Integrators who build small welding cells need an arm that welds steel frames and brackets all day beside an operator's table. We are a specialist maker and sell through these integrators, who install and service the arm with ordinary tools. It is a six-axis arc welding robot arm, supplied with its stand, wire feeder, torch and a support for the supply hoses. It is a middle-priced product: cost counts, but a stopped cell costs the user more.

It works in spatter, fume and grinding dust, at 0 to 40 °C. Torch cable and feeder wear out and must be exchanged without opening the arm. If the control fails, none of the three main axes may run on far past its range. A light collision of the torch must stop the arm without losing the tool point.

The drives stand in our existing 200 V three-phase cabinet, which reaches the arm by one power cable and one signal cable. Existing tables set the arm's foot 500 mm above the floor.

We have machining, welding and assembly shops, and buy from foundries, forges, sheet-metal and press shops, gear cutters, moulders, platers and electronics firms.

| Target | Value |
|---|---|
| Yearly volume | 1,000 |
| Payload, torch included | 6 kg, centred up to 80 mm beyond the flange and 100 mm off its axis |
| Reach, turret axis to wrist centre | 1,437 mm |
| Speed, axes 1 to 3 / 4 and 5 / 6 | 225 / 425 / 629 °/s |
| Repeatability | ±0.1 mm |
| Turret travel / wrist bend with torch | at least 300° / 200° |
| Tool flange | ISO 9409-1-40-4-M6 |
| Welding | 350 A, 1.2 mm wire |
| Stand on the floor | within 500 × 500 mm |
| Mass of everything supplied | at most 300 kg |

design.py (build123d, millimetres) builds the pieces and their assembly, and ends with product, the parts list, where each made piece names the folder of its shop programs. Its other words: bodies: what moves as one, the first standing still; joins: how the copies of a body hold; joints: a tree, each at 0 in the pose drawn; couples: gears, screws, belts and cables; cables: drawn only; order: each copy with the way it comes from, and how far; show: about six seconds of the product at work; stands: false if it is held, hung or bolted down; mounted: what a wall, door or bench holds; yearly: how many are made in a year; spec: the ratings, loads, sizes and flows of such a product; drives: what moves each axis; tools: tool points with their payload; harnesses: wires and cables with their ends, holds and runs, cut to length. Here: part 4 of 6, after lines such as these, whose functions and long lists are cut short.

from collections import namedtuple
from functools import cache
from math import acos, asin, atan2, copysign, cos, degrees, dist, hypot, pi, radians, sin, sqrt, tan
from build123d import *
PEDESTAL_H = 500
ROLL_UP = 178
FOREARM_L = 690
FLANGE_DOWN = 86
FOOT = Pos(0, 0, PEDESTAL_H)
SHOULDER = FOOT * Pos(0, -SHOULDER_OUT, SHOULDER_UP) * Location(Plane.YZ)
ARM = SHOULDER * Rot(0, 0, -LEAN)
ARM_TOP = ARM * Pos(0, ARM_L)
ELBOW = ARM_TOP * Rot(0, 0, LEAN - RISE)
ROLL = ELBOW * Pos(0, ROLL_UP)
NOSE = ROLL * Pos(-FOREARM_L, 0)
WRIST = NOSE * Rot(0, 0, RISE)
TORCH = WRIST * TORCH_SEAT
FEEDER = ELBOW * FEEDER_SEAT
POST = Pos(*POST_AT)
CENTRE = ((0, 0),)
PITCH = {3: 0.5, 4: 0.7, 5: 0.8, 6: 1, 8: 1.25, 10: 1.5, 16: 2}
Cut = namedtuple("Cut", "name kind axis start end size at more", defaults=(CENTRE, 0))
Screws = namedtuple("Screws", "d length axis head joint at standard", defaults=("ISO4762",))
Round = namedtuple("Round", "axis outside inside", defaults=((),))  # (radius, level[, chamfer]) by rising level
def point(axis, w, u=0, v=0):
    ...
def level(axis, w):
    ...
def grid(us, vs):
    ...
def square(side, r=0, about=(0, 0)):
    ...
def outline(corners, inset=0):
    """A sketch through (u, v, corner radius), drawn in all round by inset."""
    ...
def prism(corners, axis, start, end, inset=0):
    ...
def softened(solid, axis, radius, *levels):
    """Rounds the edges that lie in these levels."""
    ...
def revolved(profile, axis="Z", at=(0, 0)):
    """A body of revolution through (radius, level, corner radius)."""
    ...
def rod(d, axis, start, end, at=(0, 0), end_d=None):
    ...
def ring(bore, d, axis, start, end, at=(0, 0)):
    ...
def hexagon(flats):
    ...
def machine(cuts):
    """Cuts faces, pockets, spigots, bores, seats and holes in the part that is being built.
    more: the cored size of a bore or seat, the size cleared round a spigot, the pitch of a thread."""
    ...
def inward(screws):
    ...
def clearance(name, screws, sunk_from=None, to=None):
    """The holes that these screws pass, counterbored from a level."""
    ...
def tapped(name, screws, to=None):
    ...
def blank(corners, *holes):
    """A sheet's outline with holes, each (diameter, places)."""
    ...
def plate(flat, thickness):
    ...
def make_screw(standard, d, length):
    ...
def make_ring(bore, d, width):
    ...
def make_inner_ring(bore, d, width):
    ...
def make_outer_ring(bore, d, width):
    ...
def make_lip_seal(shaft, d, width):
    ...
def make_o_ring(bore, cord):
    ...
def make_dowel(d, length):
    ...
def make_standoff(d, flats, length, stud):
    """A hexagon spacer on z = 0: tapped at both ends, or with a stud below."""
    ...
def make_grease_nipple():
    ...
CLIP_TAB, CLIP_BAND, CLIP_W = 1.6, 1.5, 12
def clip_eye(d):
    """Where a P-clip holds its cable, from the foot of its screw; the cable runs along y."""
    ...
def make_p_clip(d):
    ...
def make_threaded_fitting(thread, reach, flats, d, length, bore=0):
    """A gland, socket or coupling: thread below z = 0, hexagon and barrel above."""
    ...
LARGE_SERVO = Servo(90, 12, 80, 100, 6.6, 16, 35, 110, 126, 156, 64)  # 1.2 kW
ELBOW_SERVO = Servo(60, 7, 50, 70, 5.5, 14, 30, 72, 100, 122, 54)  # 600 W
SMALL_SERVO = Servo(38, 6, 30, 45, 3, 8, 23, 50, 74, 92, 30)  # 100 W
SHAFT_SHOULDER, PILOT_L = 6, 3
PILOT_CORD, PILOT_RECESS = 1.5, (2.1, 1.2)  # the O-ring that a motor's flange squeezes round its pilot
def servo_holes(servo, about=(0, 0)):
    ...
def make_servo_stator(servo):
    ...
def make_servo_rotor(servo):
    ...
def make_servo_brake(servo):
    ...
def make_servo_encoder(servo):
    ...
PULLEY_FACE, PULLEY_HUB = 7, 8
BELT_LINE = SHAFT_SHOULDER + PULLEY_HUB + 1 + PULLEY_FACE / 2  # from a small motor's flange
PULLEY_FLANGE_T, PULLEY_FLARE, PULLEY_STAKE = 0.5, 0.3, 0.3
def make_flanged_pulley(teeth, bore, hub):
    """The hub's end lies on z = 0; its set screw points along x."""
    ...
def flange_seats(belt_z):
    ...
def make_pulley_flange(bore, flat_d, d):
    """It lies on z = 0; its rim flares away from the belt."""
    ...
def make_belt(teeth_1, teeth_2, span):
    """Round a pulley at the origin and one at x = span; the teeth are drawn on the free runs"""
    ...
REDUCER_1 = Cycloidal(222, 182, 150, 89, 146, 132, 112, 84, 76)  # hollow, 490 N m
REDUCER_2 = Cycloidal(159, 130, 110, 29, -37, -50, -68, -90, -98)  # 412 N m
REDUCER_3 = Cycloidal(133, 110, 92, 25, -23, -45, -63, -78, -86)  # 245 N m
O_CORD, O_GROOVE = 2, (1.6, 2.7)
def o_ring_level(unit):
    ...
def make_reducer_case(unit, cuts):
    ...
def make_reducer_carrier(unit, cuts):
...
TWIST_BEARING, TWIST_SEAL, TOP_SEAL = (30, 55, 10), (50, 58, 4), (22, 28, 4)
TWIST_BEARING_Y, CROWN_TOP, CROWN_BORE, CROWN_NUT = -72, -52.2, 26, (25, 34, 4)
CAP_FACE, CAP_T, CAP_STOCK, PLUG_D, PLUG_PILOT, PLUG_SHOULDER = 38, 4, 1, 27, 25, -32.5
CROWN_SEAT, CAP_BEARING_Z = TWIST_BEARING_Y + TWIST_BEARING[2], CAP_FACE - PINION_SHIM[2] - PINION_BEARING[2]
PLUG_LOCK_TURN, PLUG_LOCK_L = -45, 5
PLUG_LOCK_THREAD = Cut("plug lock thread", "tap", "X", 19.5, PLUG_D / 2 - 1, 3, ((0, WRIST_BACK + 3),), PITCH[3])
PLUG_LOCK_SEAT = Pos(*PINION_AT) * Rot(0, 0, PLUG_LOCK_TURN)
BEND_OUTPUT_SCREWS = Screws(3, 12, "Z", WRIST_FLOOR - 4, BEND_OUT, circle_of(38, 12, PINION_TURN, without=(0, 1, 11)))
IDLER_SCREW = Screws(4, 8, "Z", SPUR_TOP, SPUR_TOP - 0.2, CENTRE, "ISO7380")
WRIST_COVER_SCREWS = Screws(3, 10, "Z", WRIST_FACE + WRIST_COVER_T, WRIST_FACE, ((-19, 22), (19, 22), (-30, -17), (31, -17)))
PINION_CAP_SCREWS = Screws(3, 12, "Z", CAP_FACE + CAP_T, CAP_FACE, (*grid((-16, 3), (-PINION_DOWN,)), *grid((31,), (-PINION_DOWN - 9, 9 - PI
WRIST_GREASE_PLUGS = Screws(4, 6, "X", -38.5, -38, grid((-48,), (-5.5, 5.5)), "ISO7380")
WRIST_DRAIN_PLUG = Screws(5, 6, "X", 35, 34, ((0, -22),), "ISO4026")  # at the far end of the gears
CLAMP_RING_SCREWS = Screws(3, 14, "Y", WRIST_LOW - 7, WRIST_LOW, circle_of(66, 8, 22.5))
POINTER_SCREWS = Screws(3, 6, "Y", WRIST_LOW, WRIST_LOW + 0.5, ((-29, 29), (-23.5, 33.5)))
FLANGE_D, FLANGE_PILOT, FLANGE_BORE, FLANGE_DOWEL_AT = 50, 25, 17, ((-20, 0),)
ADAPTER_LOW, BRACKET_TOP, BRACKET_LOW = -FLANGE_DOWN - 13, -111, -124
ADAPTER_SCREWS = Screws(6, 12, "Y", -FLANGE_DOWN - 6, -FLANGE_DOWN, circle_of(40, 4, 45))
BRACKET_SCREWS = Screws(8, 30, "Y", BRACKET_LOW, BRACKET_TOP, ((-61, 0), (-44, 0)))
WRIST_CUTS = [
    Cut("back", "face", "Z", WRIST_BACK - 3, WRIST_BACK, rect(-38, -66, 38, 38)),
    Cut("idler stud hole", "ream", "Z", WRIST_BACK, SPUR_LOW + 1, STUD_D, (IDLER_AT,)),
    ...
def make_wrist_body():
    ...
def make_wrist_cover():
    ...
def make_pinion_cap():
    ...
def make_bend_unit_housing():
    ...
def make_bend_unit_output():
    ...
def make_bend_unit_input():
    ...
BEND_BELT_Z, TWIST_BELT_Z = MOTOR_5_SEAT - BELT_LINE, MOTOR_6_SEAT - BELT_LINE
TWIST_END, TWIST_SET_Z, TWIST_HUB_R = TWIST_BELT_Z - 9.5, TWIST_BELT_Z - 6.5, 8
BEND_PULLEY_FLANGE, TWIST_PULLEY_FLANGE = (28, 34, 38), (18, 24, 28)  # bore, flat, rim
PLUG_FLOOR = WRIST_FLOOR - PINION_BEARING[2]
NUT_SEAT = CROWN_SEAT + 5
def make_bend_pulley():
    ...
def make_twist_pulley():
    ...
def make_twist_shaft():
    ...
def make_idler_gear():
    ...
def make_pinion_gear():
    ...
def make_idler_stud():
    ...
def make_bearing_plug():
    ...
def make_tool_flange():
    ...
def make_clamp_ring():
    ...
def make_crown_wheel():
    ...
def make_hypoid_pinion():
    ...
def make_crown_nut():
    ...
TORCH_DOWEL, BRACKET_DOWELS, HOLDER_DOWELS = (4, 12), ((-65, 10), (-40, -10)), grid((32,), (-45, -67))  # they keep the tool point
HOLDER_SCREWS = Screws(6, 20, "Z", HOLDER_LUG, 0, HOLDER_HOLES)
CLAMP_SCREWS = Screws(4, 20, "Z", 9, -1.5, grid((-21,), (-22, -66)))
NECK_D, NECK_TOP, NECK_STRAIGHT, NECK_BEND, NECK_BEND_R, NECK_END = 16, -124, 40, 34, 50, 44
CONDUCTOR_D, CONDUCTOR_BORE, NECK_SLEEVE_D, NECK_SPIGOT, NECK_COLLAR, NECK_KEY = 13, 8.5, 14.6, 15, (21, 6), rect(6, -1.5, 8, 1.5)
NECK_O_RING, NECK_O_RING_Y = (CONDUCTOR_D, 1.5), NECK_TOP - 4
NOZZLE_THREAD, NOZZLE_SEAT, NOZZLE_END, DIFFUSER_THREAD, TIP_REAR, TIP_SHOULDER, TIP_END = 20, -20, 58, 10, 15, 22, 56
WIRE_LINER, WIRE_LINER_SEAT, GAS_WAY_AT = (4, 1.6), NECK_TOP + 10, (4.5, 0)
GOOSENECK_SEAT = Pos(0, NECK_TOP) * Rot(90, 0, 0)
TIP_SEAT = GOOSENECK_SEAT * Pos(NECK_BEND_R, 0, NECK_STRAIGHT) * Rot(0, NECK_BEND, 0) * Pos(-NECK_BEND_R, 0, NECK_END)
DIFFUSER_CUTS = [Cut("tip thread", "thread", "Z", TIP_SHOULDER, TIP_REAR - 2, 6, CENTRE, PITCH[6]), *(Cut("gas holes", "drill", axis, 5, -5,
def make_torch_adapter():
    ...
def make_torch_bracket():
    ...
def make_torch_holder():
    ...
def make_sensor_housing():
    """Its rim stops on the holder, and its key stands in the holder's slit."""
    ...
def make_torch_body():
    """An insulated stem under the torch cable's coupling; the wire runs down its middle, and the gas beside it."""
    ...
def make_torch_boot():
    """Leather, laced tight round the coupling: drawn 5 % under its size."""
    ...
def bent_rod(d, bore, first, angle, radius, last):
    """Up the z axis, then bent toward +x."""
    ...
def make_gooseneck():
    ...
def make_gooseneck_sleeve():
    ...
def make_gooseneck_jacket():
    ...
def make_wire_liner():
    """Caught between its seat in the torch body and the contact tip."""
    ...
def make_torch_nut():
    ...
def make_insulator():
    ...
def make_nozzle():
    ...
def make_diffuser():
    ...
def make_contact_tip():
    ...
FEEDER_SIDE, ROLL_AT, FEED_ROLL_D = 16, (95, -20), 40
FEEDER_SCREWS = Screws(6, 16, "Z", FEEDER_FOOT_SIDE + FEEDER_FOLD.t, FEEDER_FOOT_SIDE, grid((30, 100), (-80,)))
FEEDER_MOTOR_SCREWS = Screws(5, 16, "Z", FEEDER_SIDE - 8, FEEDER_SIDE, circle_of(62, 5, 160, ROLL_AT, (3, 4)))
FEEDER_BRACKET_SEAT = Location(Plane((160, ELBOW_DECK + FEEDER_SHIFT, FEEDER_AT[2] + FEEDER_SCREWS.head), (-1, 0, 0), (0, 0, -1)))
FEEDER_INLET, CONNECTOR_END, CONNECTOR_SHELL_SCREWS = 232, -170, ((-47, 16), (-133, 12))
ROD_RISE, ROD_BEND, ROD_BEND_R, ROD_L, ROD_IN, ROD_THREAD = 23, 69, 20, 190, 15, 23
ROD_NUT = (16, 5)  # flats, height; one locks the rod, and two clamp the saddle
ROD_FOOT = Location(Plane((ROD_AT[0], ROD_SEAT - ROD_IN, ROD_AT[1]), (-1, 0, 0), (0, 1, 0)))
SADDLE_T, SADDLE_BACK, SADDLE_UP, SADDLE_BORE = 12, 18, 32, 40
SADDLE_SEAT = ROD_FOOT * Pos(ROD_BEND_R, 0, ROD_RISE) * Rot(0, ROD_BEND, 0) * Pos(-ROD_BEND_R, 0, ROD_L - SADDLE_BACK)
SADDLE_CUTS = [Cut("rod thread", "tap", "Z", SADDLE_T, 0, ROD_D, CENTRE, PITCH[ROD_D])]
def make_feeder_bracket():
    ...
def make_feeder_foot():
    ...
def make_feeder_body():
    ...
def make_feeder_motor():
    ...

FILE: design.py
def make_feed_roll():
    with BuildPart() as roll:
        add([rod(FEED_ROLL_D, "Z", -6, 6), rod(10, "Z", -9, 43.9), rod(40, "Z", 24, 36)])
        add(revolved(((FEED_ROLL_D / 2 - 1, 0), (FEED_ROLL_D / 2 + 1, -1.2), (FEED_ROLL_D / 2 + 1, 1.2))), mode=Mode.SUBTRACT)
    return roll.part


def make_torch_connector():
    with BuildPart() as connector:
        add(revolved(((3, 16), (10, 16), (10, 0), (14, 0), (14, -14), (10, -14), (10, -34), (19, -34, 3), (20, -100, 20), (15, -128, 20), (14, CONNECTOR_END, 1), (3, CONNECTOR_END)), "X"))
        for x, seat in CONNECTOR_SHELL_SCREWS:
            add(rod(8, "Z", seat, 22, (x, 0)), mode=Mode.SUBTRACT)
            add(Pos(x, 0, seat) * make_screw("ISO7380", 3, 3))
    return connector.part


# The conduit turns with the elbow; its free end lies on axis 3, where it swivels in the harness guide.
GLAND_SIZE, GLAND_SOCKET = (GLAND_THREAD, 6, GLAND_FLATS, 34, 28, CLAMP_BORE), 14
CONDUIT_OUT, CONDUIT_R, CONDUIT_SPAN, CONDUIT_BACK = 90, 62, hypot(*GLAND_AT), 13


def make_conduit_gland():
    with BuildPart() as gland:
        add(make_threaded_fitting(*GLAND_SIZE))
        add(rod(CONDUIT_D - 0.1, "Z", GLAND_SOCKET, GLAND_SIZE[4]), mode=Mode.SUBTRACT)  # the socket squeezes the conduit, to seal it
    return gland.part


def make_elbow_conduit():
    top = CONDUIT_OUT + CONDUIT_R
    with BuildPart() as conduit:
        with BuildLine(Plane.XZ) as path:
            FilletPolyline((0, 0), (0, top), (CONDUIT_SPAN, top), (CONDUIT_SPAN, CONDUIT_OUT - CONDUIT_BACK), radius=CONDUIT_R)
        with BuildSketch():
            Circle(CONDUIT_D / 2)
            Circle(CONDUIT_BORE / 2, mode=Mode.SUBTRACT)
        sweep(path=path.wire())
    return conduit.part


def make_support_rod():
    return bent_rod(ROD_D, 0, ROD_RISE, ROD_BEND, ROD_BEND_R, ROD_L)


def make_rod_nut():
    with BuildPart() as nut:
        extrude(outline(hexagon(ROD_NUT[0])), ROD_NUT[1])
        Hole(ROD_D / 2)
    return nut.part


def cable_saddle_flat():
    return blank(((13, -11, 6), (13, 11, 6), (-18, 28, 22), (-60, 28, 27), (-60, -28, 27), (-18, -28, 22)), (SADDLE_BORE, ((-SADDLE_UP, 0),)))


def make_cable_saddle():
    with BuildPart() as saddle:
        extrude(cable_saddle_flat(), SADDLE_T, dir=(0, 0, 1))
        machine(SADDLE_CUTS)
    return saddle.part


# ---------------------------------------------------------------- balancer post
POST_D, POST_WALL, POST_TOP, POST_FOOT_T = 42, 3, 2184, 10
BOOM_D, BOOM_Z, BOOM_ENDS, BALANCER_Y = 14, 2200, (-580, 24), -418
POST_CAP = Round("Z", ((POST_D / 2 - POST_WALL - 0.2, -20, 1), (POST_D / 2 - POST_WALL - 0.2, 0), (POST_D / 2, 0), (POST_D / 2, 6), (14, 8), (14, 32, 1)))
POST_CAP_CUTS = [Cut("boom hole", "ream", "Y", 14, -14, BOOM_D + 0.05, ((0, BOOM_Z - POST_TOP),)), Cut("set screw thread", "tap", "Z", 32, BOOM_Z - POST_TOP, 6, CENTRE, PITCH[6])]
BOOM_COLLAR = Round("Z", ((13, 0, 0.5), (13, 10, 0.5)), ((BOOM_D / 2 + 0.05, 0), (BOOM_D / 2 + 0.05, 10)))
BOOM_COLLAR_CUTS = [Cut("set screw thread", "tap", "X", 13, 6, 4, ((0, 5),), PITCH[4])]
BALANCER_DROP = 178


def post_foot_flat():
    return blank(square(220, 12), (14, grid((-85, 85), (-85, 85))), (20, CENTRE))


def make_post_foot():
    return plate(post_foot_flat(), POST_FOOT_T)


def make_post():
    return make_ring(POST_D - 2 * POST_WALL, POST_D, POST_TOP - POST_FOOT_T)


def make_post_cap():
    return turned_piece(POST_CAP, POST_CAP_CUTS)


def make_boom():
    with BuildPart() as boom:
        add(rod(BOOM_D, "Y", *BOOM_ENDS))
    return boom.part


@cache
def make_boom_collar():
    return turned_piece(BOOM_COLLAR, BOOM_COLLAR_CUTS)


BALANCER_CASE = ((-22, -52, 18), (22, -52, 18), (40, -98, 34), (19, -BALANCER_DROP, 8), (-19, -BALANCER_DROP, 8), (-40, -98, 34))


def make_balancer():
    """Hangs by its eye on a bar along y."""
    with BuildPart() as balancer:
        add(Rot(0, 0, 12) * softened(prism(BALANCER_CASE, "Y", -17, 17), "Y", 4, -17, 17))
        add(Rot(0, 0, 12) * (prism(BALANCER_CASE, "Y", -16, -19, 5) + rod(12, "Y", -19, -22, (0, -98))))
        add([ring(BOOM_D, 24, "Y", -3, 3), rod(6, "Z", -10, -22), ring(18, 28, "X", -2.5, 2.5, (0, -34)), rod(10, "Z", -46, -56)])
    return balancer.part


# The cores of a motor's and of an encoder's leads, and the nets on the pins of the boards' plugs
POWER_CORES, BRAKE_CORES, ENCODER_CORES = ("U", "V", "W", "PE"), ("BK+", "BK-"), ("+5V", "GND", "BAT", "SD+", "SD-", "SCREEN")
MOTOR_CORES, LOW_CORES = POWER_CORES + BRAKE_CORES, ENCODER_CORES + BRAKE_CORES
MAIN_AXES, WRIST_AXES = (1, 2, 3), (4, 5, 6)


def net(core, axis):
    return core if core in ("PE", "+5V", "GND", "BAT", "SCREEN") else f"A{axis}_{core}"


def pins(cores, *axes):
    """What a plug carries, pin by pin: these cores of one axis after another."""
    return [(core, axis) for axis in axes for core in cores]


SIGNAL_NETS = ("+5V", "GND", *(net(*pin) for pin in pins(("SD+", "SD-"), *MAIN_AXES, *WRIST_AXES)), "+5V", "GND", "SCREEN")


def make_junction_board():
    return plate(board_flat(JUNCTION_BOARD, JUNCTION_HOLES), BOARD_T)


# ---------------------------------------------------------------- places
def facing(at, z, x=None):
    return Location(Plane(at, x, z) if x else Plane(at, z_dir=z))


def on(axis, w):
    return Location(level(axis, w))


def belt_seat(first, second, normal):
    return facing(first, normal, Vector(second) - Vector(first))


MOTOR_1 = FOOT * facing((*MOTOR_1_AT, MOTOR_1_SEAT), (0, 0, -1), (0, -1, 0))
MOTOR_2 = SHOULDER * facing((0, 0, MOTOR_2_SEAT), (0, 0, -1), (-1, 0, 0))
MOTOR_3 = ELBOW * facing((0, 0, MOTOR_3_SEAT), (0, 0, -1), (-1, 0, 0))
MOTOR_4 = ELBOW * facing((MOTOR_4_SEAT, *ROLL_MOTOR_AT), (-1, 0, 0), (0, -1, 0))
MOTOR_5 = ROLL * facing((*MOTOR_5_AT, MOTOR_5_SEAT), (0, 0, -1), (-1, 0, 0))
MOTOR_6 = ROLL * facing((*MOTOR_6_AT, MOTOR_6_SEAT), (0, 0, -1), (-1, 0, 0))
LARGE_MOTORS, SMALL_MOTORS = (MOTOR_1, MOTOR_2), (MOTOR_4, MOTOR_5, MOTOR_6)
TWIST_DRIVE = WRIST * Rot(0, 0, PINION_TURN + 180)
IDLER = WRIST * Pos(*IDLER_AT) * Rot(0, 0, PINION_TURN + 180 / IDLER_TEETH)
HYPOID = WRIST * Pos(*PINION_AT) * Rot(0, 0, PINION_TURN)
SMALL_BEARINGS = (WRIST * on("Z", BEND_IN_END), IDLER * on("Z", SPUR_LOW))
PINION_BEARINGS = [HYPOID * on("Z", z) for z in (PLUG_FLOOR, CAP_BEARING_Z)]
HUB_BRACKETS = (ARM * hub_bracket_seat(CARRIER_2_SCREWS.head), ARM_TOP * hub_bracket_seat(CARRIER_3_SCREWS.head))
TRUNK_CLIP = FOOT * facing((*BASE_CLIP_AT, BASE_CLIP_Z), (0, 0, 1), (-1, 0, 0))
BRANCH_CLIPS = (FOOT * facing((*TURRET_CLIP_AT, TURRET_FLOOR), (0, 0, 1), (0, -1, 0)), *(ARM * facing((*p, ARM_CLIP_Z), (0, 0, -1), (1, 0, 0)) for p in ARM_CLIPS))
GUIDES = [bracket * facing((*HUB_CLIP_AT, HUB_FOLD.t), (0, 0, 1), (-1, 0, 0)) for bracket in HUB_BRACKETS]
ROLL_CLIP = ELBOW * facing((*ROLL_CLIP_AT, -clip_eye(LEADS_D).Z), (0, 0, 1), (0, 1, 0))
GREASE_PORTS = [[frame * Pos(*ports[k], z) for frame, ports, z in ((FOOT, GREASE_1, MOTOR_1_SEAT), (SHOULDER, GREASE_2, MOTOR_2_SEAT), (ELBOW, GREASE_3, MOTOR_3_SEAT + 2))] for k in (0, 1)]
GLAND = ELBOW * facing((*GLAND_AT, GLAND_FACE), (0, 0, -1), -Vector(GLAND_AT))
FEEDER_SOCKET, FEEDER_SOCKET_SIZE = ELBOW * facing((ELBOW_REAR, *FEEDER_SOCKET_AT), (1, 0, 0)), (16, 6, 19, 12, 16)
BALANCER = POST * Pos(0, BALANCER_Y, BOOM_Z)
BOOM_COLLARS = [BALANCER * facing((0, 3 * side, 0), (0, side, 0), (0, 0, 1)) for side in (1, -1)]


def set_screw(d, length, axis, tip, at):
    return Screws(d, length, axis, tip + length, tip, (at,), "ISO4026")


# Each group of screws, with the frames in which it stands.
# All are set with thread locker, which also seals the threads that open into a grease room; carrier faces and covers get liquid sealant. Neither is a join here
SCREWS = {
    "Foot bolt": (FOOT_BOLTS, FOOT),
    "Tube screw": (TUBE_SCREWS, FOOT),
    "Carrier 1 screw": (CARRIER_1_SCREWS, FOOT),
    "Connector plate screw": (CONNECTOR_SCREWS, FOOT),
    "Power socket screw": (POWER_SOCKET_SCREWS, FOOT),
    "Signal socket screw": (SIGNAL_SOCKET_SCREWS, FOOT),
    "Earth screw": (EARTH_SCREW, FOOT),
    "Base earth screw": (BASE_EARTH_SCREW, FOOT),
    "Base drain plug": (BASE_DRAIN_PLUG, FOOT),
    "Battery board screw": (BATTERY_SCREWS, FOOT),
    "Hatch screw": (HATCH_SCREWS, FOOT),
    "Centre gear screw": (GEAR_SCREWS, FOOT * Rot(0, 0, -90)),
    "Turret screw": (TURRET_SCREWS, FOOT),
    "Motor 1 screw": (MOTOR_1_SCREWS, FOOT),
    "Lug screw": (LUG_SCREWS, FOOT),
    "Shelf screw": (SHELF_SCREWS, FOOT),
    "Guard screw": (GUARD_SCREWS, FOOT),
    "Ring blanking screw": (RING_PLUGS, SHOULDER),
    "Case 2 screw": (CASE_2_SCREWS, SHOULDER),
    "Motor 2 screw": (MOTOR_2_SCREWS, SHOULDER),
    "Carrier 2 screw": (CARRIER_2_SCREWS, ARM),
    "Carrier 3 screw": (CARRIER_3_SCREWS, ARM_TOP),
    "Shoulder bracket screw": (BRACKET_2_SCREWS, ARM),
    "Elbow bracket screw": (BRACKET_3_SCREWS, ARM_TOP),
    "Arm earth screw": (ARM_EARTH_SCREW, ARM),
    "Arm cover screw": (ARM_COVER_SCREWS, ARM),
    "Case 3 screw": (CASE_3_SCREWS, ELBOW),
    "Motor 3 screw": (MOTOR_3_SCREWS, ELBOW),
    "Roll unit screw": (ROLL_UNIT_SCREWS, ROLL),
    "Front cover screw": (FRONT_COVER_SCREWS, ELBOW),
    "Bridge screw": (BRIDGE_SCREWS, ELBOW),
    "Junction board screw": (JUNCTION_BOARD_SCREWS, ELBOW),
    "Junction lid screw": (JUNCTION_SCREWS, ELBOW),
    "Kidney cover screw": (KIDNEY_SCREWS, ELBOW),
    "Side plate screw": (SIDE_PLATE_SCREWS, ELBOW),
    "Accessory screw": (SIDE_PLATE_PLUGS, ELBOW),
    "Blanking screw": (BLANKING_SCREWS, ELBOW),
    "Rear cap screw": (REAR_CAP_SCREWS, ELBOW),
    "Feeder bracket screw": (FEEDER_BRACKET_SCREWS, ELBOW),
    "Feeder screw": (FEEDER_SCREWS, FEEDER),
    "Feeder motor screw": (FEEDER_MOTOR_SCREWS, FEEDER),
    "Roll pulley screw": (ROLL_PULLEY_SCREWS, ROLL),
    "Roll output screw": (ROLL_OUTPUT_SCREWS, ROLL),
    "Neck screw": (NECK_SCREWS, ROLL),
    "Root screw": (ROOT_SCREWS, ROLL),
    "Low root screw": (LOW_ROOT_SCREW, ROLL),
    "Bend unit screw": (BEND_UNIT_SCREWS, NOSE),
    "Motor plate screw": (MOTOR_PLATE_SCREWS, MOTOR_5, MOTOR_6),
    "Forearm cover screw": (FOREARM_COVER_SCREWS, ROLL),
    "Box lid screw": (BOX_LID_SCREWS, ROLL),
    "Access plate screw": (ACCESS_SCREWS, ROLL),
    "Bend output screw": (BEND_OUTPUT_SCREWS, WRIST),
    "Wrist cover screw": (WRIST_COVER_SCREWS, WRIST),
    "Pinion cap screw": (PINION_CAP_SCREWS, WRIST),
    "Idler screw": (IDLER_SCREW, IDLER),
    "Wrist grease plug": (WRIST_GREASE_PLUGS, WRIST),
    "Wrist drain plug": (WRIST_DRAIN_PLUG, WRIST),
    "Clamp ring screw": (CLAMP_RING_SCREWS, WRIST),
    "Pointer screw": (POINTER_SCREWS, WRIST),
    "Adapter screw": (ADAPTER_SCREWS, WRIST),
    "Torch bracket screw": (BRACKET_SCREWS, WRIST),
    "Holder screw": (HOLDER_SCREWS, TORCH),
    "Torch clamp screw": (CLAMP_SCREWS, TORCH),
    "Motor 4 screw": (SMALL_MOTOR_SCREWS, MOTOR_4),
    "Motor 5 screw": (SMALL_MOTOR_SCREWS, MOTOR_5),
    "Motor 6 screw": (SMALL_MOTOR_SCREWS, MOTOR_6),
    "Clip screw": (Screws(5, 8, "Z", CLIP_TAB, 0, CENTRE), TRUNK_CLIP, *BRANCH_CLIPS, ROLL_CLIP),
    "Guide screw": (Screws(5, 8, "Z", CLIP_TAB, 0, CENTRE), *GUIDES),
    "Vent plug": (Screws(6, 8, "Z", 0, -1, CENTRE, "ISO7380"), *GREASE_PORTS[1]),

    "Arm drain plug": (Screws(6, 8, "Z", 0, 1, (ARM_DRAIN_AT,), "ISO7380"), ARM * on("Z", CARRIER_2_SCREWS.head), ARM_TOP * on("Z", CARRIER_3_SCREWS.head)),
    "Gear set screw": (set_screw(4, 5, "Y", LARGE_SERVO.shaft / 2, (0, GEAR_SET_AT)), *LARGE_MOTORS),
    "Elbow gear set screw": (set_screw(4, 4, "Y", ELBOW_SERVO.shaft / 2, (0, GEAR_SET_AT)), MOTOR_3),
    "Motor pulley set screw": (set_screw(3, 4, "X", 3.5, (0, SHAFT_SHOULDER + PULLEY_HUB / 2)), *SMALL_MOTORS),
    "Twist pulley set screw": (set_screw(3, 5, "X", SPINDLE_FLAT, (0, TWIST_SET_Z)), TWIST_DRIVE),
    "Plug lock screw": (set_screw(PLUG_LOCK_THREAD.size, PLUG_LOCK_L, "X", PLUG_D / 2, *PLUG_LOCK_THREAD.at), WRIST * PLUG_LOCK_SEAT),
    "Boom set screw": (set_screw(6, 10, "Z", BOOM_Z + BOOM_D / 2, (0, 0)), POST),
    "Collar set screw": (set_screw(4, 6, "X", BOOM_D / 2, (0, 5)), *BOOM_COLLARS),
}


def screw_places(name):
    s, *frames = SCREWS[name]
    return [frame * facing(point(s.axis, s.head, *p), point(s.axis, -inward(s))) for frame in frames for p in s.at]


def screws(name):
    s = SCREWS[name][0]
    return [place * make_screw(s.standard, s.d, s.length) for place in screw_places(name)]


CASE_1_THREADS, CARRIER_2_THREADS, CARRIER_3_THREADS = (tapped("screw", s) for s in (TURRET_SCREWS, CARRIER_2_SCREWS, CARRIER_3_SCREWS))
ROLL_BELT_X = MOTOR_4_SEAT - BELT_LINE
BELTS = {"Roll belt": (*ROLL_TEETH, dist(*ROLL_AXIS, ROLL_MOTOR_AT)), "Bend belt": (*BEND_TEETH, dist(*NOSE_AT, MOTOR_5_AT)),
         "Twist belt": (*TWIST_TEETH, dist(*NOSE_AT, MOTOR_6_AT))}

if __name__ == "__main__":
    gusset = make_gusset()
    assembly = Compound(children=[
        Pos(0, 0, 0) * make_floor_plate(),  # Floor plate-1
        Pos(0, 0, PLATE_T) * make_pedestal_column(),  # Pedestal column-1
        *[Rot(0, 0, a) * Pos(COLUMN_SIDE / 2, 0, PLATE_T) * on("Y", GUSSET_T / 2) * gusset for a in (0, 90, 180, 270)],  # Gusset
        Pos(0, 0, PEDESTAL_H - TOP_T) * make_pedestal_top(),  # Pedestal top-1
        FOOT * make_base(),  # Base-1
        *[FOOT * Pos(*p, FOOT_SEAT) * make_ring(*FOOT_WASHER) for p in FOOT_HOLES],  # Foot washer
        *[FOOT * Pos(*p, -FOOT_DOWEL[1] / 2) * make_dowel(*FOOT_DOWEL) for p in FOOT_DOWELS],  # Foot dowel
        FOOT * on("Y", BOX_END + CONNECTOR_T) * make_connector_plate(),  # Connector plate-1
        FOOT * facing(point("Y", BOX_END + CONNECTOR_T, *POWER_SOCKET_AT), (0, 1, 0), (1, 0, 0)) * make_power_socket(),  # Power socket-1
        FOOT * facing(point("Y", BOX_END + CONNECTOR_T, *SIGNAL_SOCKET_AT), (0, 1, 0), (1, 0, 0)) * make_signal_socket(),  # Signal socket-1
        FOOT * facing(point("Y", EARTH_SCREW.head, *EARTH_SCREW.at[0]), (0, 1, 0)) * make_ring(*EARTH_WASHER),  # Earth lock washer-1
        *[FOOT * Pos(*p, BATTERY_PADS) * make_standoff(*SPACER) for p in BATTERY_POSTS],  # Battery board spacer
        FOOT * Pos(*BATTERY_BOARD_AT, BATTERY_SCREWS.joint) * make_battery_board(),  # Battery board-1
        FOOT * on("Z", BOX_TOP) * make_battery_hatch(),  # Battery hatch-1
        FOOT * make_cable_tube(),  # Cable tube-1
        FOOT * on("Z", TUBE_COLLAR + O_CORD / 2) * make_o_ring(TUBE_D, O_CORD),  # Tube O ring-1
        FOOT * make_reducer_carrier(REDUCER_1, CARRIER_1_CUTS),  # Reducer 1 carrier-1
        FOOT * make_reducer_case(REDUCER_1, [CASE_1_THREADS]),  # Reducer 1 case-1
        FOOT * Rot(0, 0, -90) * make_reducer_1_input(),  # Reducer 1 input-1
        FOOT * on("Z", o_ring_level(REDUCER_1)) * make_o_ring(REDUCER_1.body_d - 3, O_CORD),  # Reducer 1 O ring-1
        FOOT * Rot(0, 0, -90) * make_centre_gear(),  # Centre gear-1
        FOOT * on("Z", GEAR_ROOM_TOP) * make_inner_ring(*CENTRE_BEARING),  # Centre bearing inner ring-1
        FOOT * on("Z", GEAR_ROOM_TOP) * make_outer_ring(*CENTRE_BEARING),  # Centre bearing outer ring-1
        FOOT * facing((0, 0, TUBE_SEAL_Z + TUBE_SEAL[2]), (0, 0, -1)) * make_lip_seal(*TUBE_SEAL),  # Tube seal-1
        FOOT * make_turret(),  # Turret-1
        FOOT * Pos(*STOP_AT[0]) * make_stop_pin(),  # Stop pin-1
        FOOT * on("X", LUG_X) * make_lifting_lug(),  # Lifting lug-1
        FOOT * on("Z", MOTOR_1_SEAT) * make_turret_shelf(),  # Turret shelf-1
        FOOT * Pos(*BUFFER_AT, BUFFER_SEAT) * make_buffer(*BUFFER),  # Shoulder buffer-1
        *[m * make_servo_stator(LARGE_SERVO) for m in LARGE_MOTORS],  # Large servo stator
        *[m * make_servo_rotor(LARGE_SERVO) for m in LARGE_MOTORS],  # Large servo rotor
        *[m * make_servo_brake(LARGE_SERVO) for m in LARGE_MOTORS],  # Large servo brake
        *[m * make_servo_encoder(LARGE_SERVO) for m in LARGE_MOTORS],  # Large servo encoder
        *[m * on("Z", PILOT_RECESS[1] / 2) * make_o_ring(LARGE_SERVO.pilot, PILOT_CORD) for m in LARGE_MOTORS],  # Large servo O ring
        MOTOR_1 * make_pinion(),  # Pinion-1
        SHOULDER * make_reducer_case(REDUCER_2, clearance("screw", CASE_2_SCREWS)),  # Reducer 2 case-1
        ARM * make_reducer_carrier(REDUCER_2, [input_room(REDUCER_2), grease_way(REDUCER_2, ARM_DRAIN_AT), CARRIER_2_THREADS]),  # Reducer 2 carrier-1
        MOTOR_2 * make_input_gear(REDUCER_2, LARGE_SERVO, MOTOR_2_SEAT),  # Reducer 2 input-1
        SHOULDER * on("Z", o_ring_level(REDUCER_2)) * make_o_ring(REDUCER_2.body_d - 3, O_CORD),  # Reducer 2 O ring-1
        ARM * make_lower_arm(),  # Lower arm-1
        ARM * Pos(*ARM_EARTH_SCREW.at[0], ARM_EARTH_SCREW.head) * make_ring(*EARTH_WASHER),  # Earth lock washer-2
        FOOT * Pos(*BASE_EARTH_SCREW.at[0], BASE_CLIP_Z + TERMINAL_T) * make_ring(*EARTH_WASHER),  # Earth lock washer-3
        ARM * on("Z", ARM_OUTER - LID_T) * make_arm_cover(),  # Arm cover-1
        *[place * make_hub_bracket() for place in HUB_BRACKETS],  # Hub bracket
        GUIDES[0] * make_harness_guide(CONDUIT_BORE),  # Harness guide-1
        GUIDES[1] * make_harness_guide(CLAMP_BORE),  # Conduit holder-1
        TRUNK_CLIP * make_p_clip(TRUNK_D),  # Trunk clip-1
        FOOT * on("Z", MOTOR_1_SEAT) * make_guard_flange(),  # Guard flange-1
        FOOT * on("Z", GUARD_SCREWS.head) * make_guard_tube(),  # Guard tube-1
        FOOT * on("Z", GUARD_TOP) * make_trunk_gland(),  # Trunk gland-1
        *[place * make_p_clip(BRANCH_D) for place in BRANCH_CLIPS],  # Branch clip
        ROLL_CLIP * make_p_clip(LEADS_D),  # Lead clip-1
        *[place * make_grease_nipple() for place in GREASE_PORTS[0]],  # Grease nipple
        ELBOW * make_elbow_housing(),  # Elbow housing-1
        ELBOW * facing((*ELBOW_STOP_AT, ELBOW_BUFFER_SEAT), (0, 0, -1)) * make_elbow_buffer(),  # Elbow buffer-1
        ELBOW * Pos(*ELBOW_STOP_AT) * make_elbow_stop_pin(),  # Elbow stop pin-1
        ELBOW * on("X", LEAD_SEAL_X) * make_lead_seal(),  # Lead seal-1
        ELBOW * make_reducer_case(REDUCER_3, clearance("screw", CASE_3_SCREWS)),  # Reducer 3 case-1
        ARM_TOP * make_reducer_carrier(REDUCER_3, [input_room(REDUCER_3), grease_way(REDUCER_3, ARM_DRAIN_AT), CARRIER_3_THREADS]),  # Reducer 3 carrier-1
        MOTOR_3 * make_input_gear(REDUCER_3, ELBOW_SERVO, MOTOR_3_SEAT),  # Reducer 3 input-1
        ELBOW * on("Z", o_ring_level(REDUCER_3)) * make_o_ring(REDUCER_3.body_d - 3, O_CORD),  # Reducer 3 O ring-1
        MOTOR_3 * make_servo_stator(ELBOW_SERVO),  # Elbow servo stator-1
        MOTOR_3 * make_servo_rotor(ELBOW_SERVO),  # Elbow servo rotor-1
        MOTOR_3 * make_servo_brake(ELBOW_SERVO),  # Elbow servo brake-1
        MOTOR_3 * make_servo_encoder(ELBOW_SERVO),  # Elbow servo encoder-1
        MOTOR_3 * on("Z", PILOT_RECESS[1] / 2) * make_o_ring(ELBOW_SERVO.pilot, PILOT_CORD),  # Elbow servo O ring-1
        GLAND * make_conduit_gland(),  # Conduit gland-1
        GLAND * on("Z", GLAND_SOCKET) * make_elbow_conduit(),  # Elbow conduit-1
        FEEDER_SOCKET * make_threaded_fitting(*FEEDER_SOCKET_SIZE),  # Feeder socket-1
        *[ELBOW * Pos(*p, JUNCTION_PADS) * make_standoff(*SPACER) for p in JUNCTION_POSTS],  # Junction board spacer
        ELBOW * Pos(*JUNCTION_AT, JUNCTION_BOARD_SCREWS.joint) * make_junction_board(),  # Junction board-1
        ELBOW * on("Z", ELBOW_NEAR) * make_junction_lid(),  # Junction lid-1
        ELBOW * make_kidney_cover(),  # Kidney cover-1
        ELBOW * on("Z", COLLAR_R) * make_side_plate(),  # Side plate-1
        ELBOW * on("X", ROLL_REAR) * make_rear_cap(),  # Rear cap-1
        ELBOW * on("X", ELBOW_FRONT - FRONT_COVER_T) * make_front_cover(),  # Front cover-1
        MOTOR_4 * make_roll_motor_bridge(),  # Roll motor bridge-1
        *[m * make_servo_stator(SMALL_SERVO) for m in SMALL_MOTORS],  # Small servo stator
        *[m * make_servo_rotor(SMALL_SERVO) for m in SMALL_MOTORS],  # Small servo rotor
        *[m * make_servo_brake(SMALL_SERVO) for m in SMALL_MOTORS],  # Small servo brake
        *[m * make_servo_encoder(SMALL_SERVO) for m in SMALL_MOTORS],  # Small servo encoder
        MOTOR_4 * on("Z", SHAFT_SHOULDER) * make_flanged_pulley(ROLL_TEETH[1], SMALL_SERVO.shaft, PULLEY_HUB),  # Roll motor pulley-1
        ELBOW * belt_seat((ROLL_BELT_X, ROLL_UP, 0), (ROLL_BELT_X, *ROLL_MOTOR_AT), (1, 0, 0)) * make_belt(*BELTS["Roll belt"]),  # Roll belt-1
        ROLL * make_roll_pulley(),  # Roll pulley-1
        ROLL * make_roll_unit_housing(),  # Roll reducer housing-1
        ROLL * make_roll_unit_output(),  # Roll reducer output-1
        ROLL * make_roll_unit_input(),  # Roll reducer input-1
        ROLL * make_roll_shaft(),  # Roll shaft-1
        ROLL * make_roll_liner(),  # Roll liner-1
        *[ROLL * facing((x, *p), (1, 0, 0)) * make_dowel(*ROLL_DOWEL) for x, p in ((ROLL_FLANGE_X + 1, *ROLL_DOWEL_AT), (ROLL_FLANGE_X - 4, *NECK_DOWEL_AT))],  # Roll dowel
        ROLL * facing((ROLL_SEAL_X, 0, 0), (-1, 0, 0)) * make_lip_seal(*ROLL_SEAL),  # Neck seal-1
        ROLL * make_neck(),  # Neck-1
        ROLL * facing((ROOT_SCREWS.joint, *GROMMET_AT), (-1, 0, 0)) * make_grommet(),  # Lead grommet-1
        ROLL * on("X", ROOT_SCREWS.joint + 1) * make_bore_plug(),  # Bore plug-1
        ROLL * facing((ROOT_SCREWS.joint - ROOT_DOWEL[1] / 2, *ROOT_DOWEL_AT[0]), (1, 0, 0)) * make_dowel(*ROOT_DOWEL),  # Root dowel-1
        ROLL * make_forearm(),  # Forearm-1
        ROLL * make_forearm_cover(),  # Forearm cover-1
        ROLL * on("Z", BOX_LID) * make_box_lid(),  # Box lid-1
        ROLL * ACCESS_SEAT * make_access_plate(),  # Access plate-1
        *[m * make_motor_plate() for m in SMALL_MOTORS[1:]],  # Motor plate
        *[m * on("Z", SHAFT_SHOULDER) * make_flanged_pulley(BEND_TEETH[1], SMALL_SERVO.shaft, PULLEY_HUB) for m in SMALL_MOTORS[1:]],  # Motor pulley
        ROLL * belt_seat((-FOREARM_L, 0, BEND_BELT_Z), (*MOTOR_5_AT, BEND_BELT_Z), (0, 0, 1)) * make_belt(*BELTS["Bend belt"]),  # Bend belt-1
        ROLL * belt_seat((-FOREARM_L, 0, TWIST_BELT_Z), (*MOTOR_6_AT, TWIST_BELT_Z), (0, 0, 1)) * make_belt(*BELTS["Twist belt"]),  # Twist belt-1
        NOSE * make_bend_unit_housing(),  # Bend reducer housing-1
        WRIST * make_bend_unit_output(),  # Bend reducer output-1
        NOSE * make_bend_unit_input(),  # Bend reducer input-1
        NOSE * make_bend_pulley(),  # Bend pulley-1
        *[NOSE * seat * make_pulley_flange(*BEND_PULLEY_FLANGE) for seat in flange_seats(BEND_BELT_Z)],  # Bend pulley flange
        TWIST_DRIVE * make_twist_pulley(),  # Twist pulley-1
        *[TWIST_DRIVE * seat * make_pulley_flange(*TWIST_PULLEY_FLANGE) for seat in flange_seats(TWIST_BELT_Z)],  # Twist pulley flange
        TWIST_DRIVE * make_twist_shaft(),  # Twist shaft-1
        *[place * make_inner_ring(*SMALL_BEARING) for place in SMALL_BEARINGS],  # Small bearing inner ring
        *[place * make_outer_ring(*SMALL_BEARING) for place in SMALL_BEARINGS],  # Small bearing outer ring
        WRIST * make_wrist_body(),  # Wrist body-1
        WRIST * on("Z", WRIST_FACE) * make_wrist_cover(),  # Wrist cover-1
        WRIST * on("Z", CAP_FACE - CAP_STOCK) * make_pinion_cap(),  # Pinion cap-1
        HYPOID * on("Z", CAP_FACE - PINION_SHIM[2]) * make_ring(*PINION_SHIM),  # Pinion shim-1
        WRIST * on("Y", CROWN_SEAT + WHEEL_SHIM[2]) * make_ring(*WHEEL_SHIM),  # Wheel shim-1
        WRIST * Pos(*PINION_AT) * make_bearing_plug(),  # Bearing plug-1
        WRIST * on("Z", BEND_OUT) * make_inner_ring(*SHAFT_BEARING),  # Shaft bearing inner ring-1
        WRIST * on("Z", BEND_OUT) * make_outer_ring(*SHAFT_BEARING),  # Shaft bearing outer ring-1
        WRIST * on("Z", WRIST_FLOOR - SHAFT_SEAL[2]) * make_lip_seal(*SHAFT_SEAL),  # Shaft seal-1
        IDLER * make_idler_stud(),  # Idler stud-1
        IDLER * make_idler_gear(),  # Idler gear-1
        HYPOID * make_pinion_gear(),  # Pinion gear-1
        *[place * make_inner_ring(*PINION_BEARING) for place in PINION_BEARINGS],  # Pinion bearing inner ring
        *[place * make_outer_ring(*PINION_BEARING) for place in PINION_BEARINGS],  # Pinion bearing outer ring
        HYPOID * make_hypoid_pinion(),  # Hypoid pinion-1
        WRIST * make_crown_wheel(),  # Hypoid wheel-1
        WRIST * on("Y", NUT_SEAT + CROWN_NUT[2]) * make_crown_nut(),  # Wheel nut-1
        WRIST * on("Y", CROWN_SEAT) * make_inner_ring(*TWIST_BEARING),  # Twist bearing inner ring-1
        WRIST * on("Y", CROWN_SEAT) * make_outer_ring(*TWIST_BEARING),  # Twist bearing outer ring-1
        WRIST * facing((0, CLAMP_RING_SCREWS.head, 0), (0, 1, 0)) * make_lip_seal(*TWIST_SEAL),  # Flange seal-1
        WRIST * on("Y", WRIST_TOP - 0.5) * make_lip_seal(*TOP_SEAL),  # Top seal-1
        WRIST * make_clamp_ring(),  # Clamp ring-1
        WRIST * make_tool_flange(),  # Tool flange-1
        WRIST * facing(point("Y", -FLANGE_DOWN - 6, *FLANGE_DOWEL_AT[0]), (0, 1, 0)) * make_dowel(6, 12),  # Flange dowel-1
        WRIST * make_torch_adapter(),  # Torch adapter-1
        WRIST * make_torch_bracket(),  # Torch bracket-1
        TORCH * make_torch_holder(),  # Torch holder-1
        *[WRIST * facing(point("Y", BRACKET_TOP - TORCH_DOWEL[1] / 2, *p), (0, 1, 0)) * make_dowel(*TORCH_DOWEL) for p in BRACKET_DOWELS],  # Bracket dowel
        *[TORCH * Pos(*p, -TORCH_DOWEL[1] / 2) * make_dowel(*TORCH_DOWEL) for p in HOLDER_DOWELS],  # Holder dowel
        TORCH * make_sensor_housing(),  # Sensor housing-1
        TORCH * on("Y", NECK_O_RING_Y) * make_o_ring(*NECK_O_RING),  # Torch O ring-1
        TORCH * make_torch_body(),  # Torch body-1
        TORCH * make_torch_boot(),  # Torch boot-1
        TORCH * make_torch_nut(),  # Torch nut-1
        TORCH * GOOSENECK_SEAT * make_gooseneck(),  # Gooseneck-1
        TORCH * GOOSENECK_SEAT * on("Z", NECK_SPIGOT) * make_gooseneck_sleeve(),  # Gooseneck sleeve-1
        TORCH * GOOSENECK_SEAT * on("Z", NECK_SPIGOT) * make_gooseneck_jacket(),  # Gooseneck jacket-1
        TORCH * GOOSENECK_SEAT * on("Z", NECK_TOP - WIRE_LINER_SEAT) * make_wire_liner(),  # Wire liner-1
        TORCH * TIP_SEAT * make_insulator(),  # Insulator-1
        TORCH * TIP_SEAT * make_diffuser(),  # Diffuser-1
        TORCH * TIP_SEAT * make_contact_tip(),  # Contact tip-1
        TORCH * TIP_SEAT * make_nozzle(),  # Nozzle-1
        ELBOW * FEEDER_BRACKET_SEAT * make_feeder_bracket(),  # Feeder bracket-1
        FEEDER * make_feeder_foot(),  # Feeder foot-1
        FEEDER * make_feeder_body(),  # Feeder body-1
        FEEDER * make_feeder_motor(),  # Feeder motor-1
        FEEDER * Pos(*ROLL_AT) * make_feed_roll(),  # Feed roll-1
        FEEDER * make_torch_connector(),  # Torch connector-1
        ELBOW * ROD_FOOT * make_support_rod(),  # Support rod-1
        ELBOW * ROD_FOOT * on("Z", ROD_IN) * make_rod_nut(),  # Rod nut-1

        ELBOW * SADDLE_SEAT * on("Z", -ROD_NUT[1]) * make_rod_nut(),  # Rod nut-2
        ELBOW * SADDLE_SEAT * on("Z", SADDLE_T) * make_rod_nut(),  # Rod nut-3
        ELBOW * SADDLE_SEAT * make_cable_saddle(),  # Cable saddle-1
        POST * make_post_foot(),  # Post foot-1
        POST * on("Z", POST_FOOT_T) * make_post(),  # Post-1
        POST * on("Z", POST_TOP) * make_post_cap(),  # Post cap-1
        POST * on("Z", BOOM_Z) * make_boom(),  # Boom-1
        *[place * make_boom_collar() for place in BOOM_COLLARS],  # Boom collar
        BALANCER * make_balancer(),  # Balancer-1
        *screws("Foot bolt"),  # Foot bolt
        *screws("Tube screw"),  # Tube screw
        *screws("Carrier 1 screw"),  # Carrier 1 screw
        *screws("Connector plate screw"),  # Connector plate screw
        *screws("Power socket screw"),  # Power socket screw
        *screws("Signal socket screw"),  # Signal socket screw
        *screws("Earth screw"),  # Earth screw
        *screws("Base earth screw"),  # Base earth screw
        *screws("Base drain plug"),  # Base drain plug
        *screws("Battery board screw"),  # Battery board screw
        *screws("Hatch screw"),  # Hatch screw
        *screws("Centre gear screw"),  # Centre gear screw
        *screws("Turret screw"),  # Turret screw
        *screws("Motor 1 screw"),  # Motor 1 screw
        *screws("Lug screw"),  # Lug screw
        *screws("Shelf screw"),  # Shelf screw
        *screws("Guard screw"),  # Guard screw
        *screws("Ring blanking screw"),  # Ring blanking screw
        *screws("Case 2 screw"),  # Case 2 screw
        *screws("Motor 2 screw"),  # Motor 2 screw
        *screws("Carrier 2 screw"),  # Carrier 2 screw
        *screws("Carrier 3 screw"),  # Carrier 3 screw
        *screws("Shoulder bracket screw"),  # Shoulder bracket screw
        *screws("Elbow bracket screw"),  # Elbow bracket screw
        *screws("Arm earth screw"),  # Arm earth screw
        *screws("Arm cover screw"),  # Arm cover screw
        *screws("Case 3 screw"),  # Case 3 screw
        *screws("Motor 3 screw"),  # Motor 3 screw
        *screws("Roll unit screw"),  # Roll unit screw
        *screws("Front cover screw"),  # Front cover screw
        *screws("Bridge screw"),  # Bridge screw
        *screws("Junction board screw"),  # Junction board screw
        *screws("Junction lid screw"),  # Junction lid screw
        *screws("Kidney cover screw"),  # Kidney cover screw
        *screws("Side plate screw"),  # Side plate screw
        *screws("Accessory screw"),  # Accessory screw
        *screws("Blanking screw"),  # Blanking screw
        *screws("Rear cap screw"),  # Rear cap screw
        *screws("Feeder bracket screw"),  # Feeder bracket screw
        *screws("Feeder screw"),  # Feeder screw
        *screws("Feeder motor screw"),  # Feeder motor screw
        *screws("Roll pulley screw"),  # Roll pulley screw
        *screws("Roll output screw"),  # Roll output screw
        *screws("Neck screw"),  # Neck screw
        *screws("Root screw"),  # Root screw
        *screws("Low root screw"),  # Low root screw
        *screws("Bend unit screw"),  # Bend unit screw
        *screws("Motor plate screw"),  # Motor plate screw
        *screws("Forearm cover screw"),  # Forearm cover screw
        *screws("Box lid screw"),  # Box lid screw
        *screws("Access plate screw"),  # Access plate screw
        *screws("Bend output screw"),  # Bend output screw
        *screws("Wrist cover screw"),  # Wrist cover screw
        *screws("Pinion cap screw"),  # Pinion cap screw
        *screws("Idler screw"),  # Idler screw
        *screws("Wrist grease plug"),  # Wrist grease plug
        *screws("Wrist drain plug"),  # Wrist drain plug
        *screws("Clamp ring screw"),  # Clamp ring screw
        *screws("Pointer screw"),  # Pointer screw
        *screws("Adapter screw"),  # Adapter screw
        *screws("Torch bracket screw"),  # Torch bracket screw
        *screws("Holder screw"),  # Holder screw
        *screws("Torch clamp screw"),  # Torch clamp screw
        *screws("Motor 4 screw"),  # Motor 4 screw
        *screws("Motor 5 screw"),  # Motor 5 screw
        *screws("Motor 6 screw"),  # Motor 6 screw
        *screws("Clip screw"),  # Clip screw
        *screws("Guide screw"),  # Guide screw
        *screws("Vent plug"),  # Vent plug
        *screws("Arm drain plug"),  # Arm drain plug
        *screws("Gear set screw"),  # Gear set screw
        *screws("Elbow gear set screw"),  # Elbow gear set screw
        *screws("Motor pulley set screw"),  # Motor pulley set screw
        *screws("Twist pulley set screw"),  # Twist pulley set screw
        *screws("Plug lock screw"),  # Plug lock screw
        *screws("Boom set screw"),  # Boom set screw
        *screws("Collar set screw"),  # Collar set screw
    ])


# ---------------------------------------------------------------- product
def at(frame, *p):
    return [round(v, 3) for v in (frame * Pos(*p)).position]


def way(frame, *d):
    return [round(v, 5) for v in ((frame * Pos(*d)).position - frame.position).normalized()]


COPIES = {"Gusset": 4, "Large servo O ring": 2, "Rod nut": 3, "Bend pulley flange": 2, "Twist pulley flange": 2,
          "Foot washer": 4, "Foot dowel": 2, "Battery board spacer": 4, "Junction board spacer": 4, "Hub bracket": 2, "Branch clip": 4,
          "Grease nipple": 3, "Motor plate": 2, "Motor pulley": 2, "Boom collar": 2, "Roll dowel": 2, "Bracket dowel": 2, "Holder dowel": 2,
          **{f"{size} bearing {side} ring": 2 for size in ("Small", "Pinion") for side in ("inner", "outer")},
          **{name: len(screw_places(name)) for name in SCREWS}}


def each(*names):
    """Every copy of these pieces; a name with a number is that copy alone."""
    return [copy for name in names for copy in ([name] if "-" in name else [f"{name}-{k + 1}" for k in range(COPIES.get(name, 1))])]


def motor(size, k, parts=("stator", "brake", "encoder")):
    return [f"{size} servo {part}-{k}" for part in parts]


def thread(male, d, axis, start, end, place=(0, 0), pitch=None):
    return {"male": male, "d": d, "pitch": pitch or PITCH[d], "from": list(point(axis, start, *place)), "to": list(point(axis, end, *place))}


def threads(*cuts):
    return [thread(False, c.size, c.axis, c.start, c.end, p, c.more) for c in cuts if c.kind in ("tap", "thread") for p in c.at]


def thread_on(frame, male, d, start, end, pitch=None):
    return {**thread(male, d, "Z", 0, 1, pitch=pitch), "from": at(frame, 0, 0, start), "to": at(frame, 0, 0, end)}


def bought(name, finish, grams=None, material="steel", **more):
    return {"bought": name, "finish": finish, "material": material, **({"grams": grams} if grams else {}), **more}


GREY, WHITE, BLACK = "#3a3d40 paint", "#e6e3d6 paint", "#141414 paint"
MADE = {
    ("mild steel S235", GREY): ("Floor plate", "Pedestal column", "Gusset", "Pedestal top", "Lifting lug", "Turret shelf", "Connector plate", "Guard flange", "Guard tube"),
    ("mild steel S235", BLACK): ("Post foot", "Post", "Post cap"),
    ("structural steel S355", BLACK): ("Feeder bracket",),
    ("alloy steel 42CrMo4", BLACK): ("Support rod",),
    ("alloy steel 42CrMo4", "blackened steel"): ("Stop pin", "Elbow stop pin"),
    ("mild steel S235", WHITE): ("Pinion cap",),
    ("mild steel S235", "zinc steel"): ("Hub bracket", "Motor plate", "Boom", "Boom collar"),
    ("steel DC01", GREY): ("Battery hatch",),
    ("steel DC01", WHITE): ("Arm cover", "Junction lid", "Side plate", "Rear cap", "Front cover", "Access plate"),
    ("aluminium 5052-H32", WHITE): ("Box lid", "Wrist cover"),
    ("cast iron", GREY): ("Base", "Turret"),
    ("ductile iron", WHITE): ("Lower arm",),
    ("aluminium A356", WHITE): ("Elbow housing", "Kidney cover", "Neck", "Forearm", "Forearm cover", "Wrist body"),
    ("case-hardening steel 16MnCr5", "steel"): ("Centre gear", "Pinion", "Twist shaft", "Idler gear", "Pinion gear"),
    ("steel C45", "blackened steel"): ("Cable tube", "Idler stud", "Bearing plug", "Tool flange"),
    ("aluminium 6061-T6", "aluminium"): ("Roll motor bridge", "Roll pulley", "Bend pulley", "Twist pulley", "Torch adapter", "Torch bracket"),
    ("aluminium 6061-T6", WHITE): ("Roll shaft",),
    ("alloy steel 42CrMo4", WHITE): ("Clamp ring",),
    ("aluminium 6061-T6", BLACK): ("Torch holder",),
    ("acetal (POM)", "black plastic"): ("Cable saddle", "Roll liner"),
    ("rubber NBR", "black rubber"): ("Lead seal",),
    ("copper", "copper"): ("Nozzle", "Contact tip"),
    ("brass C360", "brass"): ("Diffuser",),
    ("FR4", "green"): ("Battery board", "Junction board"),
}
pieces = {name: {"folder": name.lower().replace(" ", "_"), "material": material, "finish": finish} for (material, finish), names in MADE.items() for name in names}
for name, planned in {
    "Elbow housing": threads(ELBOW_CUTS[-2]),
    "Guard tube": threads(*GUARD_CUTS),
    "Support rod": [thread(True, ROD_D, "Z", 0, ROD_THREAD), thread_on(ROD_FOOT.inverse() * SADDLE_SEAT, True, ROD_D, SADDLE_BACK - ROD_THREAD, SADDLE_BACK)],
    "Cable saddle": threads(*SADDLE_CUTS),
    "Wrist body": threads(*(cut for cut in WRIST_CUTS if cut.name == "plug thread")),
    "Bearing plug": [thread(True, PLUG_D, "Z", WRIST_BACK, PLUG_SHOULDER, pitch=1)],
    "Nozzle": [thread(False, NOZZLE_THREAD, "Z", NOZZLE_SEAT, 2, pitch=1)],
    "Diffuser": [thread(True, DIFFUSER_THREAD, "Z", -DIFFUSER_THREAD - 2, 0, pitch=1), *threads(*DIFFUSER_CUTS)],
    "Contact tip": [thread(True, 6, "Z", TIP_REAR, TIP_SHOULDER)],
}.items():
    pieces[name]["threads"] = planned
STAKED_PULLEYS = ("Bend pulley", "Twist pulley")
for name in STAKED_PULLEYS:
    pieces[name]["set"] = True

for size, label, grams in (("Large", "AC servo motor 200 V 1.2 kW, 90 mm flange, 24 V brake, 17 bit absolute encoder, with shaft oil seal", (3100, 1050, 750, 200)),
                           ("Elbow", "AC servo motor 200 V 600 W, 60 mm flange, 24 V brake, 17 bit absolute encoder, with shaft oil seal", (1100, 420, 480, 110)),
                           ("Small", "AC servo motor 200 V 100 W, 38 mm flange, 24 V brake, 17 bit absolute encoder, with power and encoder sockets", (290, 110, 190, 30))):
    for part, finish, mass in zip(("stator", "rotor", "brake", "encoder"), (BLACK, "steel", BLACK, "#2c2d2f plastic"), grams):
        pieces[f"{size} servo {part}"] = bought(label, finish, mass)
pieces["Small servo stator"]["threads"] = [thread(False, 3, "Z", 0, -SMALL_SERVO.flange, p) for p in servo_holes(SMALL_SERVO)]

UNIT_1, UNIT_2, UNIT_3 = ("hollow cycloidal reducer with main bearings, 490 N m, 32.54 to 1", "cycloidal reducer with main bearings, 412 N m, 141 to 1",
                          "cycloidal reducer with main bearings, 245 N m, 126 to 1")
UNIT_4, UNIT_5, UNIT_6 = ("hollow-shaft strain wave reducer with crossed roller bearing for 258 N m of tilt, size 25, 39 N m, 50 to 1", "flat hollow strain wave reducer with crossed roller bearing, size 17, 16 N m, 50 to 1",
                          "hypoid reducer set, lapped wheel and pinion, 50 to 1")
FEEDER_UNIT = "wire feeder on an insulating foot, with worm gear motor 42 V 100 W and gas valve 24 V"
TORCH_UNIT, NECK_UNIT = "MIG torch body 350 A in a spring-centred shock sensor", "insulated MIG swan neck 350 A, 34 degrees, with union nut and ceramic-lined nozzle seat"
pulley_thread = lambda bore, hub: [thread(False, 3, "X", bore / 2, bore, (0, hub / 2))]
pulley_flange = lambda bore, flat_d, d: bought(f"pulley flange {d} x {flat_d} x {bore}, {PULLEY_FLANGE_T} thick, for staking", "zinc steel")
spacer = bought("hexagon spacer M3 x 6, male and female", "brass", 1.3, "brass", threads=[thread(True, 3, "Z", 0, -SPACER[3]), thread(False, 3, "Z", SPACER[2], 0.5)])
seal = lambda size: bought("rotary shaft seal {} x {} x {}".format(*size), "black rubber", material="rubber NBR")
p_clip = lambda d: bought(f"rubber-lined P-clip {d}, for M5", "zinc steel", d / 2 + 2)
split_gland = lambda kind, size: bought(f"split gland M{GLAND_THREAD} x {GLAND_PITCH} {kind}", "black plastic", 25, "PA6", threads=[thread(True, GLAND_THREAD, "Z", 0, -size[1], pitch=GLAND_PITCH)])
shim = lambda bore, d, t: bought(f"precision shim ring {bore} x {d:.0f}, chosen from {t - SHIM_RANGE:g} to {t + SHIM_RANGE:g} thick in steps of {SHIM_STEP}", "steel")
pieces |= {
    "Reducer 1 carrier": bought(UNIT_1, "steel", 7300),
    "Reducer 1 case": bought(UNIT_1, "blackened steel", 6600, threads=threads(CASE_1_THREADS)),
    "Reducer 1 input": bought(UNIT_1, "steel", 650, threads=threads(tapped("gear screw", GEAR_SCREWS))),
    "Reducer 2 case": bought(UNIT_2, "blackened steel", 2250),
    "Reducer 2 carrier": bought(UNIT_2, "steel", 4050, threads=threads(CARRIER_2_THREADS)),
    "Reducer 2 input": bought(UNIT_2, "steel", 270, threads=[thread(False, 4, "Y", LARGE_SERVO.shaft / 2, REDUCER_2.input_d / 2 - 0.5, (0, GEAR_SET_AT))]),
    "Reducer 3 case": bought(UNIT_3, "blackened steel", 1400),
    "Reducer 3 carrier": bought(UNIT_3, "steel", 2400, threads=threads(CARRIER_3_THREADS)),
    "Reducer 3 input": bought(UNIT_3, "steel", 195, threads=[thread(False, 4, "Y", ELBOW_SERVO.shaft / 2, REDUCER_3.input_d / 2 - 0.5, (0, GEAR_SET_AT))]),
    "Roll reducer housing": bought(UNIT_4, "steel", 1330),
    "Roll reducer output": bought(UNIT_4, "steel", 600, threads=threads(tapped("screw", ROLL_OUTPUT_SCREWS))),
    "Roll reducer input": bought(UNIT_4, "steel", 150, threads=threads(tapped("screw", ROLL_PULLEY_SCREWS))),
    "Bend reducer housing": bought(UNIT_5, WHITE, 370),
    "Bend reducer output": bought(UNIT_5, "steel", 150, threads=threads(tapped("screw", BEND_OUTPUT_SCREWS))),
    "Bend reducer input": bought(UNIT_5, "steel", 55),
    "Hypoid pinion": bought(UNIT_6, "steel", 30),
    "Hypoid wheel": bought(UNIT_6, "steel", 70),
    "Wheel shim": shim(*WHEEL_SHIM), "Pinion shim": shim(*PINION_SHIM),
    **{f"Reducer {k} O ring": {"bought": f"ORING {unit.body_d - 3}x{O_CORD}"} for k, unit in enumerate((REDUCER_1, REDUCER_2, REDUCER_3), 1)},
    **{f"{size} servo O ring": {"bought": f"ORING {servo.pilot}x{PILOT_CORD}"} for size, servo in (("Large", LARGE_SERVO), ("Elbow", ELBOW_SERVO))},
    "Tube O ring": {"bought": f"ORING {TUBE_D}x{O_CORD}"},
    **{f"Centre bearing {side} ring": bought("ball bearing 6812, 60 x 78 x 10", "steel", grams) for side, grams in (("inner", 35), ("outer", 70))},
    **{f"Twist bearing {side} ring": bought("crossed roller bearing 30 x 55 x 10", "steel", grams) for side, grams in (("inner", 35), ("outer", 85))},
    **{f"Small bearing {side} ring": {"bought": "BEARING 686"} for side in ("inner", "outer")},
